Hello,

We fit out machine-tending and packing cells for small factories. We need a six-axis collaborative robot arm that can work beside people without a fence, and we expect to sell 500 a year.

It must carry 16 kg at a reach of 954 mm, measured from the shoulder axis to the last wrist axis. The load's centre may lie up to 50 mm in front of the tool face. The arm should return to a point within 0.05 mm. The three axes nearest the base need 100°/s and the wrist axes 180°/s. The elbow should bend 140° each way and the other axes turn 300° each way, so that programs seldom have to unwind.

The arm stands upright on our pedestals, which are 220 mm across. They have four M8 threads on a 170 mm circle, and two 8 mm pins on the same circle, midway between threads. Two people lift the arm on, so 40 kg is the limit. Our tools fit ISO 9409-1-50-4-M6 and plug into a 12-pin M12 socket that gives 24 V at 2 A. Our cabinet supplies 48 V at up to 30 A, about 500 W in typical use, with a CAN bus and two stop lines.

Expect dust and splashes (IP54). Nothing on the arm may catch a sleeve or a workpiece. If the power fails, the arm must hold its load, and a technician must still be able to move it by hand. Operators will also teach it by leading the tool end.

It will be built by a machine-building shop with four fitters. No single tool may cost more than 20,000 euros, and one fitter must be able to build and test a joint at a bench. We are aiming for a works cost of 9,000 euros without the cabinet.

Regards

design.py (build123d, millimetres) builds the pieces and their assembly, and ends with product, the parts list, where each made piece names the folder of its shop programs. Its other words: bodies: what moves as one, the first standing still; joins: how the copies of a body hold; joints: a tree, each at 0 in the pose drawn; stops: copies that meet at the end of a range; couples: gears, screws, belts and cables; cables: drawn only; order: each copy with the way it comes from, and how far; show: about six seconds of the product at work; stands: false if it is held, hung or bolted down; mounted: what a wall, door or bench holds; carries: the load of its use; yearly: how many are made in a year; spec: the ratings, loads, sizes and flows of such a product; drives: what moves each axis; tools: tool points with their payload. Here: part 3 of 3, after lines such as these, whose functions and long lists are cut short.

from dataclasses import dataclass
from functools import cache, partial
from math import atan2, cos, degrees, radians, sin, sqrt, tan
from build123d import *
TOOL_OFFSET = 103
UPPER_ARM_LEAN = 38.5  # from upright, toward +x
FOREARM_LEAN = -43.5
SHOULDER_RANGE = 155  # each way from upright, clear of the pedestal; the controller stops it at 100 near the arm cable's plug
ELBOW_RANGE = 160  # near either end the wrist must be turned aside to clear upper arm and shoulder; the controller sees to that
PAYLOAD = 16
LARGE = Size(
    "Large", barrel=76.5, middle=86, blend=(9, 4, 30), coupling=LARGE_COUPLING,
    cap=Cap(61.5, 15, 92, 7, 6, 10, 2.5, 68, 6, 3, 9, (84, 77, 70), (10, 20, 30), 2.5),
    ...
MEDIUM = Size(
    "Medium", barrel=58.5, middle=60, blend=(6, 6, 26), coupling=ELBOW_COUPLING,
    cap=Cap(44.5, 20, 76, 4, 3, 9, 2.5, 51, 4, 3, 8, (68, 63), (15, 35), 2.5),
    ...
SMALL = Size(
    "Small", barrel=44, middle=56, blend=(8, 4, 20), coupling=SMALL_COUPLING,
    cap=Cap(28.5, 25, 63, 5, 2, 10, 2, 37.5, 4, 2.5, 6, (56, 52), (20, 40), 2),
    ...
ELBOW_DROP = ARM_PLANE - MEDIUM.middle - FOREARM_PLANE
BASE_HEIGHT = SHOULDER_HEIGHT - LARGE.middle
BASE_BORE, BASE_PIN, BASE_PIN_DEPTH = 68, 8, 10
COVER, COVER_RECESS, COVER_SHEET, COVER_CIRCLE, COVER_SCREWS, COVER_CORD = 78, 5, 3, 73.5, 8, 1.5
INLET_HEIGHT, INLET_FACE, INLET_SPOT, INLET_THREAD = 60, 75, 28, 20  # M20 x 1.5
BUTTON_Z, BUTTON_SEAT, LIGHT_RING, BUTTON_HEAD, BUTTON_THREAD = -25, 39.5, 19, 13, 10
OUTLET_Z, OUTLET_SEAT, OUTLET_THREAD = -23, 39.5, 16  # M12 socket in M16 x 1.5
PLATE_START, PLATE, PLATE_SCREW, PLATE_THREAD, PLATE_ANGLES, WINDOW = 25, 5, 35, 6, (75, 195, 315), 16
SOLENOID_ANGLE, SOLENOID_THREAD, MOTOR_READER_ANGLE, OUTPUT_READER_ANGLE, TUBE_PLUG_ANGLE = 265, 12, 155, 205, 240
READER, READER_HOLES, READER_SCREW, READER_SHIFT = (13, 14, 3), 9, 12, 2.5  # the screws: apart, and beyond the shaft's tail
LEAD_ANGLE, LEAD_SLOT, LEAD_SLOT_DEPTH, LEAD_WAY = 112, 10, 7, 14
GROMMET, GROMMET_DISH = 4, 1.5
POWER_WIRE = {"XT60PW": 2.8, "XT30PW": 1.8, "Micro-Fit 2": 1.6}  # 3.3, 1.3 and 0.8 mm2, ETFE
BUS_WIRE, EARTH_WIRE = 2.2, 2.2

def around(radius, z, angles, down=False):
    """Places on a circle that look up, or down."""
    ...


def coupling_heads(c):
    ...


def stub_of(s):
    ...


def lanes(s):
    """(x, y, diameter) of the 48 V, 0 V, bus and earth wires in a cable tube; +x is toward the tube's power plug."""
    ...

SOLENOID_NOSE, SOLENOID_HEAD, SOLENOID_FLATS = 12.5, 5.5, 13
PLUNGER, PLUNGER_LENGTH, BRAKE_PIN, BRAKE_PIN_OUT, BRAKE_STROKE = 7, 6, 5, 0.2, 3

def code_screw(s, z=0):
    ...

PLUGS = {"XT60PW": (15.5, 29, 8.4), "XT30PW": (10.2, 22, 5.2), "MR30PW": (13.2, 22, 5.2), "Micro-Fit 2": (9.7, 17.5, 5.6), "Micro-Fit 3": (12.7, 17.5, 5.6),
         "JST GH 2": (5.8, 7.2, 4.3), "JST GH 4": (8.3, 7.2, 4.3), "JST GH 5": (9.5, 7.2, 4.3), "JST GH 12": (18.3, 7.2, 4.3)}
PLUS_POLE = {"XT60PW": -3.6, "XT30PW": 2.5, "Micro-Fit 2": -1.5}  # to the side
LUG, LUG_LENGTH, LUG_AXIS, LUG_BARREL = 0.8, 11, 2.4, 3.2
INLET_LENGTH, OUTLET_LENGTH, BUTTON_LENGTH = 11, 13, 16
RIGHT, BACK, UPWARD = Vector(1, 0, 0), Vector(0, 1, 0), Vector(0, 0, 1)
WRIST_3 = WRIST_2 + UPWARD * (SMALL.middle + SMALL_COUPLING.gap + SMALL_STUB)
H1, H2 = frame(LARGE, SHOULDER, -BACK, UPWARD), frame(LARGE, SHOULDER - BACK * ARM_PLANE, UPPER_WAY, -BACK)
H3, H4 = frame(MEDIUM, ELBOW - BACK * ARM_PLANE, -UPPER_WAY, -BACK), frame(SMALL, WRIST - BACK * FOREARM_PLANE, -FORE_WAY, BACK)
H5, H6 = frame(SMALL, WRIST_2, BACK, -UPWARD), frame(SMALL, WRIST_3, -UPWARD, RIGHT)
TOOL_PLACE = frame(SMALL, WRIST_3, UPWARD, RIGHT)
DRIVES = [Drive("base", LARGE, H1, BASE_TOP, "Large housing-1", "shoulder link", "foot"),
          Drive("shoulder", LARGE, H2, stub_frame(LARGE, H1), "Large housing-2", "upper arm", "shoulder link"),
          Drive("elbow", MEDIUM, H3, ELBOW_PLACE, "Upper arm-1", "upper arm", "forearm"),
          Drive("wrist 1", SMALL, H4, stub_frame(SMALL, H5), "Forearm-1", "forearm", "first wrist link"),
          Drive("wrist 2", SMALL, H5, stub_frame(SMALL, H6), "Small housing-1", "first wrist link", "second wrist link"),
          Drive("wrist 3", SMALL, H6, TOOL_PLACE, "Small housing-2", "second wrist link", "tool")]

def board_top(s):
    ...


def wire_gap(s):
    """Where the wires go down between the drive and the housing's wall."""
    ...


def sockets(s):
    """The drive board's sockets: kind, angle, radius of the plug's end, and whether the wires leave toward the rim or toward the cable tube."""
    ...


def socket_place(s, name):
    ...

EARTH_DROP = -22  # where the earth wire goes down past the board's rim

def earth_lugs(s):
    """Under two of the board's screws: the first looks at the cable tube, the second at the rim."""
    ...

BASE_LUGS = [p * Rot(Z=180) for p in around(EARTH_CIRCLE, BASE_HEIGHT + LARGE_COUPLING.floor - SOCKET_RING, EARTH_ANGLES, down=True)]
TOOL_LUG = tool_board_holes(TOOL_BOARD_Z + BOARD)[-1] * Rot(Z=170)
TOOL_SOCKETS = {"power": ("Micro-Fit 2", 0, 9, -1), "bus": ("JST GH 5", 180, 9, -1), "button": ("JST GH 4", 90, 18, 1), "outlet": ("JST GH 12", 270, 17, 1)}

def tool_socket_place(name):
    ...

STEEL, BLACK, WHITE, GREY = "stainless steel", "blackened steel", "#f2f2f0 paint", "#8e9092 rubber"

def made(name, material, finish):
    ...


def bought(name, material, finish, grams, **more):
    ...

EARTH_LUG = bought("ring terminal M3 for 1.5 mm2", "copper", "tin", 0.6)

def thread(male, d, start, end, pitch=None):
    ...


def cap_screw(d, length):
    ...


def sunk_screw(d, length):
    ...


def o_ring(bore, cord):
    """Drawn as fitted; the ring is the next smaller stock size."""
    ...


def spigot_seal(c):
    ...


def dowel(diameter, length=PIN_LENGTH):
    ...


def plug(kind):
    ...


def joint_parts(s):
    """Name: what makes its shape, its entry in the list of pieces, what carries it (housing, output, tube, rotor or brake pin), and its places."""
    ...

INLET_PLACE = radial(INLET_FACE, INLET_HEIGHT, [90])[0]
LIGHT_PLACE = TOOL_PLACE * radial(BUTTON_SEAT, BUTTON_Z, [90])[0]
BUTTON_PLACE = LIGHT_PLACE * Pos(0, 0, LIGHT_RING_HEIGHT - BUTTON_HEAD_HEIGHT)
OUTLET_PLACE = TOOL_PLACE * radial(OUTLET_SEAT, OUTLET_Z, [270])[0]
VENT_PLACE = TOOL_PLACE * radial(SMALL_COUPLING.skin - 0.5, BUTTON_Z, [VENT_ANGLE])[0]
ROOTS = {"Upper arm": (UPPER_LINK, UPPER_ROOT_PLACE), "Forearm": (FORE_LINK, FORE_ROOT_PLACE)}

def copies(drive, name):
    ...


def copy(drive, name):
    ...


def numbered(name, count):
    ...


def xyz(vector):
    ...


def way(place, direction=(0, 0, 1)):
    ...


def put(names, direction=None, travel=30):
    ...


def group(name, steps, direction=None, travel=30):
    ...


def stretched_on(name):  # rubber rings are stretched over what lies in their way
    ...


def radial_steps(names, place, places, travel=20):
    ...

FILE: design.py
def joint_steps(d):
    """One joint, built and tested on the bench."""
    s, rear, front = d.size, way(d.housing), way(d.housing, (0, 0, -1))
    long = round(s.plate_top + 30)

    def step(names, direction=None, travel=30):
        return put([c for name in names.split(", ") for c in copies(d, name)], direction, travel)

    washers, readers, screws = copies(d, "friction washer"), copies(d, "encoder reader"), copies(d, "reader screw")
    shaft = [step("motor shaft"), step("front bearing inner, front bearing outer", front, 50), step("rotor", rear, 80)]
    brake = [step("brake hub"), step("hub seal", front), step("tube seal", rear), step("motor code ring", rear), put(washers[0], front), step("toothed ring", front), put(washers[1], front),
             step("preload ring", front), step("clutch spring", front), step("retaining ring", front)]
    plate = [step("encoder plate"), put(readers[0], front), put(screws[:2], front), put(readers[1], rear), put(screws[2:], rear), step("brake solenoid, brake pin", rear), step("board pillar", rear)]
    cartridge = [step("motor carrier"), step("carrier pin", rear, 70), step("plate pin", rear), step("stator", rear, 70), step("shaft seal", front), step("wave washer", rear, 70), *group(f"{d.name} shaft", shaft, rear, long),
                 step("rear plate", rear), step("rear bearing inner, rear bearing outer", rear), step("bearing clamp", rear), step("clamp screw", rear),
                 *group(f"{d.name} brake", brake, rear), *radial_steps(copies(d, "set screw"), d.housing, joint_parts(s)["set screw"][3], 10),
                 step("carrier seal", front), step("flexible gear, outer race, inner race, rigid ring, wave generator", front, 60), step("tie screw", rear, 80), step("cam screw", front),
                 *group(f"{d.name} encoder plate", plate, rear, 60), step("plate screw", rear, 45)]
    output = [step("output flange"), step("cable tube", rear), step("locating pin", front), step("gear seal", rear, long), step("spigot seal", front)]
    board = [step("drive board"), step("power plug, link plug, bus plug, motor plug, brake plug, encoder plug", rear)]
    return [put(d.casting), step(", ".join(n for n in joint_parts(s) if n.endswith("cap pillar")), rear, 60), *group(f"{d.name} cartridge", cartridge, front, long), step("gear screw", front, 70),
            *group(f"{d.name} output", output, front, long), step("output screw", front, 45), step("tube bearing inner, tube bearing outer", rear, 60), step("output code ring", rear, 60),
            *radial_steps(copies(d, "code ring screw"), d.housing, code_screw(s), 4), step("gap pad", rear, 60), *group(f"{d.name} board", board, rear, 60), put(copies(d, "board screw")[0], rear)]


def wiring_steps(d):
    """A finished lead, with its plugs on, is threaded through the cable tube and plugged in; then it is gripped at both ends."""
    rear = way(d.housing)
    return [put(copies(d, "earth lug")[0], rear), put(copies(d, "board screw")[1], rear), put(copy(d, "board grommet"), rear), put(copy(d, "grommet"), way(d.housing, (0, 0, -1)))]


def wired_joint(d):
    return [*joint_steps(d), *wiring_steps(d)]


def seam_steps(d):
    return [*radial_steps(copies(d, "coupling screw"), d.output, coupling_heads(d.size.coupling)), stretched_on(copy(d, "seam band"))]


def link_steps(d, name):
    link, place = ROOTS[name]
    c = link.coupling
    steps = [*wired_joint(d), put(f"{name} pin-1", way(place, (0, 0, -1))), put(f"{name} seal-1", way(place, (0, 0, -1)))]
    return [*group(f"{d.name} joint", steps, way(place)), *radial_steps(numbered(f"{name} screw", c.screws), place, coupling_heads(c)), stretched_on(f"{name} band-1")]


def cap_steps(d):
    """The lead that comes up from the link is plugged in and earthed before the cap goes on."""
    return [put(names, way(d.housing), 60) for names in (copies(d, "earth lug")[1], copies(d, "board screw")[2], *(copies(d, name) for name in ("gasket", "cap", "cap screw")))]


def joint_joins(d):
    """Glue is retaining compound. Screws, pillars and the solenoid go in with thread locker, but for the caps' and the earth's."""
    pairs = [("stator", "motor carrier", "glue"), ("rotor", "motor shaft", "glue"),
             ("front bearing inner", "motor shaft", "press"), ("rear bearing inner", "motor shaft", "press"), ("tube bearing outer", "encoder plate", "glue"), ("tube bearing inner", "cable tube", "press"),
             ("shaft seal", "motor carrier", "press"), ("tube seal", "brake hub", "press"), ("cable tube", "output flange", "glue"), ("locating pin", "output flange", "press"),
             ("carrier pin", "motor carrier", "press"), ("plate pin", "motor carrier", "press"), ("retaining ring", "brake hub", "snap"), ("gap pad", "encoder plate", "glue"),
             ("grommet", "cable tube", "press"), ("board grommet", "drive board", "press"), ("motor code ring", "brake hub", "glue"),
             *[(f"{name} plug", "drive board", "solder") for name in ("power", "link", "bus", "motor", "brake", "encoder")]]  # only the socket is soldered, its plug pulls out
    return [[c, copy(d, other), how] for name, other, how in pairs for c in copies(d, name)]


J1, J2, J3, J4, J5, J6 = DRIVES
TOOL_PLUGS = [f"Tool {name} plug-1" for name in TOOL_SOCKETS]
TOOL_COPIES = ["Tool flange-1", "Light ring-1", "Guide button-1", "Tool socket-1", "Port screw-1", "Tool board-1", "Tool earth lug-1", *numbered("Tool board spacer", 4), *numbered("Tool board screw", 4), *TOOL_PLUGS]

tool_steps = [put("Tool flange-1"), put("Light ring-1", way(LIGHT_PLACE)), put("Guide button-1", way(BUTTON_PLACE)), put("Tool socket-1", way(OUTLET_PLACE)), put("Port screw-1", way(VENT_PLACE)),
              put(numbered("Tool board spacer", 4), way(TOOL_PLACE), 40), *group("tool board", [put("Tool board-1"), put(TOOL_PLUGS, way(TOOL_PLACE))], way(TOOL_PLACE), 40),
              put("Tool earth lug-1", way(TOOL_PLACE), 40), put(numbered("Tool board screw", 4), way(TOOL_PLACE), 40)]
order = [put("Base-1"), put("Arm cable socket-1", way(INLET_PLACE)), put(numbered("Base earth lug", 2), [0, 0, -1], 80), put(numbered("Base earth screw", 2), [0, 0, -1], 80),
         *group("base joint", joint_steps(J1), way(H1)), *seam_steps(J1), *wiring_steps(J1),  # the socket's own leads go up the first tube
         put("Cover seal-1", [0, 0, -1]), put("Base cover-1", [0, 0, -1]), put(numbered("Cover screw", COVER_SCREWS), [0, 0, -1]),
         *group("shoulder joint", wired_joint(J2), way(H2)), *seam_steps(J2),
         *link_steps(J3, "Upper arm"), put("Elbow piece-1", way(H3, (0, 0, -1))), *seam_steps(J3),
         *link_steps(J4, "Forearm"),
         *group("wrist 2 joint", wired_joint(J5), way(H4, (0, 0, -1))), *seam_steps(J4),
         *group("wrist 3 joint", wired_joint(J6), way(H5, (0, 0, -1))), *seam_steps(J5),
         *group("tool end", tool_steps, way(H6, (0, 0, -1))), *seam_steps(J6),
         *[step for d in DRIVES for step in cap_steps(d)]]

bodies = {"foot": ["Base-1", "Base cover-1", "Cover seal-1", *numbered("Cover screw", COVER_SCREWS), "Arm cable socket-1", *numbered("Base earth lug", 2), *numbered("Base earth screw", 2)],
          "shoulder link": [], "upper arm": [], "forearm": ["Elbow piece-1"], "first wrist link": [], "second wrist link": [], "tool": TOOL_COPIES[:]}
for name, (link, _) in ROOTS.items():
    bodies[name.lower()] += [f"{name} band-1", f"{name} seal-1", f"{name} pin-1", *numbered(f"{name} screw", link.coupling.screws)]
for d in DRIVES:
    bodies[d.housing_body].append(d.casting)
    for name, (_, _, carrier, _) in joint_parts(d.size).items():
        bodies.setdefault({"housing": d.housing_body, "output": d.output_body, "tube": d.output_body}.get(carrier, f"{d.name} {carrier}"), []).extend(copies(d, name))

ELBOW_BEND = FOREARM_LEAN - UPPER_ARM_LEAN
FULL = [-360, 360]
AXES = [(J1, "foot", "shoulder link", UPWARD, FULL), (J2, "shoulder link", "upper arm", BACK, [-SHOULDER_RANGE - UPPER_ARM_LEAN, SHOULDER_RANGE - UPPER_ARM_LEAN]), (J3, "upper arm", "forearm", BACK, [-ELBOW_RANGE - ELBOW_BEND, ELBOW_RANGE - ELBOW_BEND]),
        (J4, "forearm", "first wrist link", BACK, FULL), (J5, "first wrist link", "second wrist link", UPWARD, FULL), (J6, "second wrist link", "tool", RIGHT, FULL)]
joints, couples, stops = [], [], []
for d, stands, moves, axis, travel in AXES:
    joints.append({"name": d.name, "type": "hinge", "on": stands, "moves": moves, "at": xyz(d.housing.position), "axis": xyz(axis), "range": travel})
    joints.append({"name": f"{d.name} motor", "type": "hinge", "on": d.housing_body, "moves": f"{d.name} rotor", "at": xyz((d.housing * Pos(0, 0, d.size.stack_start)).position), "axis": xyz(axis)})
    couples.append({"follows": f"{d.name} motor", "drive": d.name, "ratio": d.size.gear.ratio * (1 if moves == d.output_body else -1), "between": [copy(d, "wave generator"), copy(d, "rigid ring")], "unit": True})
    brake = [copy(d, "brake pin"), copy(d, "brake solenoid")]
    joints.append({"name": f"{d.name} brake", "type": "slide", "on": d.housing_body, "moves": f"{d.name} brake pin", "at": xyz((d.housing * joint_parts(d.size)["brake pin"][3][0]).position),
                   "axis": way(d.housing, (0, 0, -1)), "range": [0, BRAKE_STROKE], "holds_by": brake})
    stops += [{"joint": f"{d.name} brake", "at": end, "between": brake} for end in (0, BRAKE_STROKE)]

# ---------------------------------------------------------------- wiring
BEND = 4  # radius over diameter
HARNESS = ("red rubber", "black rubber", "#6f42a0 rubber", "#8fb52a rubber")  # 48 V, 0 V, screened bus with the two stop lines, earth
BUS, EARTH = 2, 3
STACKED = (-6, -2, 2, 6)  # side by side in the links
STAGGERED = {"shoulder": (6, 0, 3, 9), "elbow": (6, 2, -2, -6), "wrist 1": (0, 2, 4, 6), "wrist 2": (0, 2, 4, 6)}  # where they turn behind a cable tube
LOOP, LOOP_LEVELS, LOOP_ENDS = 17, (-12, -14, -16.5, -19), (5, 8, 7, 9)  # in the tool flange: half the loop's width, each wire's height, and its last corner ahead of its terminal
BRAKE_WIRE, ENCODER_WIRE, BUTTON_WIRE, RIBBON = 1.2, 1.4, 1.8, 1


def cable(d, finish, corners):
    """corners: (body, point) from terminal to terminal; each one between is rounded."""
    points = [p for _, p in corners]
    legs = [b - a for a, b in zip(points, points[1:])]
    turns = [0, *[tan(radians(a.get_angle(b)) / 2) for a, b in zip(legs, legs[1:])], 0]
    widest = [leg.length / max(a + b, 0.001) for leg, a, b in zip(legs, turns, turns[1:])]
    through = [(corners[0][0], points[0], legs[0])]
    for k, (body, point) in enumerate(corners[1:-1]):
        before, after, reach = legs[k], legs[k + 1], turns[k + 1] * min(BEND * d, *widest[k:k + 2])
        through += [(body, point - before.normalized() * reach, before), (body, point + after.normalized() * reach, after)]
    through.append((corners[-1][0], points[-1], legs[-1]))
    kept = through[:1]
    for body, point, heading in through[1:]:
        if (point - kept[-1][1]).length > 0.2:
            kept.append((body, point, heading))
    return {"d": d, "finish": finish, "through": [[body, xyz(point), xyz(heading.normalized())] for body, point, heading in kept]}


def on(body, place, *points):
    return [(body, (place * Pos(*p)).position) for p in points]


def pole(kind, wire):
    """Where a wire leaves its plug: to the side, and above the board. Wires 0 and 1 are the power pair."""
    return (1, -1, 0)[wire] * PLUS_POLE.get(kind, 0), PLUGS[kind][2] / 2


def lane(d, wire, z, body, sway=0):
    """A wire's place in a joint's cable tube."""
    x, y, _ = lanes(d.size)[wire]
    return on(body, d.housing * Rot(Z=TUBE_PLUG_ANGLE), (x + sway, y, z))


def from_lug(body, place, *beyond):
    """From a ring terminal's barrel, straight on."""
    return on(body, place, *[(LUG_LENGTH + x, 0, LUG_AXIS) for x in (0, *beyond)])


def through_tube(d, wire):
    """From the drive board in an arch to its grommet, and down the cable tube to the other."""
    s, name = d.size, "tube bus" if wire == BUS else "tube power"
    if wire == EARTH:
        start = from_lug(d.housing_body, d.housing * earth_lugs(s)[0], 2)
    else:
        side, height = pole(sockets(s)[name][0], wire)
        start = on(d.housing_body, d.housing * socket_place(s, name), (0, side, height), (0.9 * lanes(s)[wire][2], side, height))
    arch, top, low, sway = 3.4 * lanes(s)[wire][2] + 2, board_top(s) - GROMMET_DISH, GROMMET_DISH - s.web, s.tube[0] - 4.7
    slack = [lane(d, wire, top + (low - top) * (k + 0.5) / 7, d.housing_body if k < 4 else d.output_body, sway * side) for k, side in enumerate((0, 1, -1, 1, -1, 1, 0))]
    return [*start, *lane(d, wire, board_top(s) + arch, d.housing_body), *lane(d, wire, top, d.housing_body), *sum(slack, []), *lane(d, wire, low, d.output_body)]


def to_link(d, wire):
    """From the drive board over its rim and down toward the stub or link."""
    s, name = d.size, "link bus" if wire == BUS else "link power"
    if wire == EARTH:
        return [*from_lug(d.housing_body, d.housing * earth_lugs(s)[1]), *on(d.housing_body, d.housing * Rot(Z=EARTH_DROP), (wire_gap(s), 0, board_top(s) + LUG_AXIS))]
    kind, _, mouth, _ = sockets(s)[name]
    side, height = pole(kind, wire)
    return on(d.housing_body, d.housing * socket_place(s, name), (0, side, height), (wire_gap(s) - mouth, side, height))


def in_link(d, wire):
    side = {BUS: -8, EARTH: -13}.get(wire) or 8 + pole(d.size.plugs[0], wire)[0]
    return on(d.housing_body, d.housing, (wire_gap(d.size), side, d.size.middle + STACKED[wire]))


def into_stub(d, other, wire):
    """From one joint's tube through the stub of another, to that one's board."""
    beyond = wire_gap(other.size) + STAGGERED[d.name][wire] - stub_of(other.size) - other.size.coupling.gap
    return [*through_tube(d, wire), *lane(d, wire, beyond, d.output_body), *to_link(other, wire)[::-1]]


def service_loop(wire):
    """From the last grommet round the tool flange's pocket to the board: slack to plug in and earth it while the flange is off its spigot."""
    z, ahead = LOOP_LEVELS[wire], LOOP_ENDS[wire]
    if wire == EARTH:
        turn, end = [(-LOOP, 0, z)], from_lug("tool", TOOL_PLACE * TOOL_LUG, ahead)[::-1]
    else:
        name = "bus" if wire == BUS else "power"
        side, height = pole(TOOL_SOCKETS[name][0], wire)
        plug = tool_socket_place(name) * Pos(0, side, height)
        turn, end = [(-LOOP, LOOP, z), ((plug * Pos(ahead, 0, 0)).position.X, LOOP, z)], on("tool", TOOL_PLACE * plug, (ahead, 0, 0), (0, 0, 0))
    return [*lane(J6, wire, -SMALL.web - 1, "tool"), *lane(J6, wire, z, "tool"), *on("tool", TOOL_PLACE, (LOOP, LOOP / 2, z), (LOOP, -LOOP, z), (-LOOP, -LOOP, z), *turn), *end]


def harness(wire):
    """(the smaller of its two power plugs, corners) of each length from the base's socket to the tool board."""
    (_, foot), = lane(J1, wire, INLET_HEIGHT - BASE_HEIGHT, "foot")
    foot += UPWARD * foot.Y
    if wire == EARTH:
        lug, ahead = from_lug("foot", BASE_LUGS[1], 20)
        start = [("foot", Vector(foot.X, foot.Y, ahead[1].Z - 8)), ahead, lug]
    else:
        start = [("foot", foot), ("foot", Vector(foot.X, INLET_FACE - INLET_LENGTH, foot.Z))]
    return [(LARGE.plugs[1], [*through_tube(J1, wire), *start]),
            (LARGE.plugs[1], into_stub(J2, J1, wire)),
            (MEDIUM.plugs[0], [*to_link(J2, wire), *in_link(J2, wire), *in_link(J3, wire), *to_link(J3, wire)[::-1]]),
            (MEDIUM.plugs[1], [*through_tube(J3, wire), *lane(J3, wire, STAGGERED["elbow"][wire] - ELBOW_DROP, "forearm"), *in_link(J4, wire), *to_link(J4, wire)[::-1]]),
            (SMALL.plugs[1], into_stub(J4, J5, wire)),
            (SMALL.plugs[1], into_stub(J5, J6, wire)),
            (TOOL_SOCKETS["power"][0], [*through_tube(J6, wire), *service_loop(wire)])]


def socket_earth():
    """From the base's socket to its own screw."""
    return [*on("foot", Location(), (-7.5, INLET_FACE - INLET_LENGTH, INLET_HEIGHT), (-7.5, 15, INLET_HEIGHT)), *from_lug("foot", BASE_LUGS[0], 18)[::-1]]


def joint_leads(d):
    s = d.size

    def lead(name, diameter, finish, start, turn, side=0):
        """start: the first corners, in the joint's coordinates; turn: the radius at which it rises to its plug."""
        kind, angle, mouth, _ = sockets(s)[name]
        low, top = start[-1].position.Z, board_top(s) + PLUGS[kind][2] / 2
        return cable(diameter, finish, [*on(d.housing_body, d.housing, *[p.position for p in start]), *on(d.housing_body, d.housing * Rot(Z=angle), (turn, side, low), (turn, side, top), (mouth, side, top))])

    reader, rim = s.tail + READER_SCREW + READER[0] / 2 - READER_SHIFT, s.board + 2.5
    coil = joint_parts(s)["brake solenoid"][3][0] * Rot(Z=60) * Pos(SOLENOID_FLATS / 2, 0, 2)
    winding = Rot(Z=LEAD_ANGLE) * Pos(s.motor.stator - 2.3, 0, s.carrier_end - LEAD_SLOT_DEPTH / 2 - 0.5)
    return [*[lead("motor", s.wire, f"{colour} rubber", [winding * Pos(0, side, 0)], wire_gap(s), side) for colour, side in (("yellow", -3), ("blue", 0), ("white", 3))],
            lead("brake", BRAKE_WIRE, "black rubber", [coil, coil * Pos(2, 0, 0)], rim),
            lead("motor encoder", ENCODER_WIRE, "grey rubber", around(reader, s.plate_top - PLATE - READER[2] / 2, [MOTOR_READER_ANGLE]), rim),
            lead("output encoder", ENCODER_WIRE, "grey rubber", around(reader, s.plate_top + READER[2] / 2, [OUTPUT_READER_ANGLE]), rim)]


def tool_lead(name, d, place, length):
    kind, (end, heading) = TOOL_SOCKETS[name][0], ((place * Pos(0, 0, -length)).position, way(place))
    (_, start), = on("tool", TOOL_PLACE * tool_socket_place(name), (0, 0, PLUGS[kind][2] / 2))
    return {"d": d, "finish": "grey rubber", "through": [["tool", xyz(start), heading], ["tool", xyz(end), heading]]}


# Rails
#   48 V    for the motors and the tool, from the controller's cabinet at the base's socket: 10 A in use. The cabinet limits it to 30 A, shares that
#           out among the axes, and holds the fuse and the braking resistor. Red and black wires run from board to board: 3.3 mm2 on XT60 plugs from
#           the socket over base and shoulder to the elbow; behind that board's 20 A fuse, 1.3 mm2 on XT30 plugs to wrists 1, 2 and 3 (16 A rated,
#           23 A for seconds); 0.8 mm2 to the tool board, which has a 2 A fuse.
#   stop A  48 V, 0.4 A, a core of the bus cable, from one channel of the cabinet's safety relay: the six brake coils and nothing else.
#   stop B  48 V, 0.5 A, another core, from the other channel: the 12 V converters. The bus cable's other cores are the CAN pair and its 0 V.
#   earth   1.5 mm2, from the socket to a screw of its own in the base, and on by ring terminals to each joint's pillars and the tool flange.
#   12 V    1 A, LM5164 on each drive board: the three gate drivers and the 5 V converter.
#   5 V     2 A, AP63205 on each drive board: both encoder read heads (60 mA each) and the 3.3 V regulator (MCP1703, 250 mA) for the logic.
#   24 V    2 A, TPS54360 on the tool board: the tool socket, the amplifier (LM321) of its 0 to 10 V output, and the 3.3 V converter (AP63203)
#           for that board's logic and the button's light. The socket lies behind a shunt and a switch, which opens within 2 ms above 2.2 A.
# In each joint
#   motor           three half bridges; shunts in two phases, read both ways by INA240s, and one in the return that trips on a short; three leads
#                   through the carrier's slot to the motor plug; 24 A (large), 15 A (medium), 8 A (small) rms at the peak
#   brake           63 mA from stop A, released by a low-side transistor with a freewheel diode; two-core lead to the brake plug
#   motor encoder   absolute, so the rotor's angle is known at switch-on; RS485 transceiver; four-core lead to an encoder plug
#   output encoder  absolute, and counts turns without power; a second transceiver; four-core lead to the other encoder plug
#                   Under each encoder socket a TVS array (SM712) guards the pair, ahead of its transceiver.
# At the tool: the guide button and its light on two of the controller's pins by a four-core lead; the tool socket by a 12-core ribbon,
# with a TVS array (SM712) on its RS485 pair.
# The stop button is on the pendant (stop category 1): the drives ramp down, and after 0.5 s the safety relay opens both stop lines and the 48 V
# contactor. Neither line is joined to the motors' rail in the arm, so a turning motor can't feed them. Either one alone drops every brake pin,
# and stop B also takes the gate drivers' supply away.
cables = [*[cable({BUS: BUS_WIRE, EARTH: EARTH_WIRE}.get(wire, POWER_WIRE[kind]), finish, corners) for wire, finish in enumerate(HARNESS) for kind, corners in harness(wire)],
          cable(EARTH_WIRE, HARNESS[EARTH], socket_earth()),
          *[lead for d in DRIVES for lead in joint_leads(d)],
          tool_lead("button", BUTTON_WIRE, BUTTON_PLACE, BUTTON_LENGTH), tool_lead("outlet", RIBBON, OUTLET_PLACE, OUTLET_LENGTH)]

pieces = {
    "Base": made("Base", "aluminium 6061-T6", "polished aluminium"),
    "Base cover": made("Base cover", "aluminium 5052-H32", "aluminium"),
    "Cover screw": {"bought": "ISO7380 M3x8", "finish": STEEL},
    "Cover seal": o_ring(2 * BASE_BORE, COVER_CORD)[1],
    "Base earth lug": EARTH_LUG,
    "Base earth screw": cap_screw(3, 6)[1],
    "Tool earth lug": EARTH_LUG,
    "Arm cable socket": bought("hybrid panel connector M23, 48 V 30 A with earth and five signal pins, with leads, M20 x 1.5 with O-ring", "brass", "nickel", 60, threads=[thread(True, INLET_THREAD, (0, 0, 0), (0, 0, -INLET_LENGTH), 1.5)]),
    **{name: made(name, "aluminium A356", WHITE) for name in ("Large housing", "Small housing", "Upper arm", "Elbow piece", "Forearm")},
    "Tool flange": made("Tool flange", "aluminium 6061-T6", "polished aluminium"),
    "Light ring": made("Light ring", "PC", "#35c46a plastic"),
    "Guide button": bought("sealed push button 24 V 0.1 A with green LED, M10 x 0.75 with O-ring", "stainless steel 304", STEEL, 8, threads=[thread(True, BUTTON_THREAD, (0, 0, 0), (0, 0, -BUTTON_LENGTH), 0.75)]),
    "Tool socket": bought("M12 panel socket, 12 pins, 24 V 2 A, M16 x 1.5 with O-ring", "brass", "nickel", 15, threads=[thread(True, OUTLET_THREAD, (0, 0, 0), (0, 0, -OUTLET_LENGTH), 1.5)]),
    "Port screw": {"bought": "ISO4026 M3x4", "finish": BLACK},
    "Tool board": made("Tool board", "FR4", "green"),
    "Tool board spacer": bought("spacer 5 x 2.7 x 3", "brass", "nickel", 0.4),
    "Tool board screw": cap_screw(2.5, 10)[1],
    **{f"Tool {name} plug": plug(kind)[1] for name, (kind, *_) in TOOL_SOCKETS.items()},
    **{f"{s.name} {name}": entry for s in (LARGE, MEDIUM, SMALL) for name, (_, entry, _, _) in joint_parts(s).items()},
}
for name, (link, _) in ROOTS.items():
    c = link.coupling
    pieces |= {f"{name} band": made(f"{name} band", "rubber EPDM", GREY), f"{name} seal": spigot_seal(c)[1], f"{name} pin": dowel(c.pin)[1], f"{name} screw": sunk_screw(c.screw, c.screw_length)[1]}


def reach_down(base, upper_arm, forearm, tilt, turn, seconds):
    """The links' leans are from upright."""
    shoulder = upper_arm - UPPER_ARM_LEAN
    elbow = forearm - FOREARM_LEAN - shoulder
    return {"move": {"base": base, "shoulder": shoulder, "elbow": elbow, "wrist 1": -90 - shoulder - elbow, "wrist 2": tilt, "wrist 3": turn}, "seconds": seconds}


ABOVE, AT_THE_BENCH, CARRIED = (-32, -120), (-45, -145), (-10, -95)
show = [reach_down(-20, *ABOVE, 0, -180, 1.1), reach_down(-20, *AT_THE_BENCH, 0, -180, 0.5), reach_down(-20, *ABOVE, 0, -80, 0.5),
        reach_down(45, *CARRIED, 60, 50, 0.8), reach_down(110, *ABOVE, 0, 180, 0.8), reach_down(110, *AT_THE_BENCH, 0, 180, 0.5), reach_down(110, *ABOVE, 0, 180, 0.5),
        {"move": {d.name: 0 for d in DRIVES}, "seconds": 1.3}]

product = {
    "name": "Six-axis collaborative robot arm, 16 kg",
    "yearly": 500,
    "pieces": pieces,
    "bodies": bodies,
    "joins": [*[join for d in DRIVES for join in joint_joins(d)], *[[f"{name} pin-1", f"{name}-1", "press"] for name in ROOTS], *[[name, "Tool board-1", "solder"] for name in TOOL_PLUGS],
              ["Port screw-1", "Tool flange-1", "glue"], ["Light ring-1", "Tool flange-1", "glue"]],  # both with sealant
    "joints": joints,
    "couples": couples,
    "stops": stops,
    "drives": [{"joint": d.name, "by": [copy(d, "stator"), copy(d, "rotor")], "rated": d.size.rated, "peak": d.size.peak, "speed": d.size.speed, "brake": True} for d in DRIVES],
    "tools": [{"on": "Tool flange-1", "at": xyz(WRIST_3 - RIGHT * TOOL_OFFSET), "payload_kg": PAYLOAD}],
    "cables": cables,
    "order": order,
    "show": show,
    "carries": [{"on": ["Tool flange-1"], "newtons": round(9.81 * PAYLOAD)}],
    "stands": False,
    "mounted": ["Base-1"],
    "spec": {"grams": 32500, "volts": 48, "watts": 500, "ip": 54, "mates": [["Base-1", "PCD 170"], ["Tool flange-1", "PCD 50"], ["Tool flange-1", "M6"]],
             "loads": [{"joint": d.name, "newton_metres": d.size.rated} for d in DRIVES]},
}
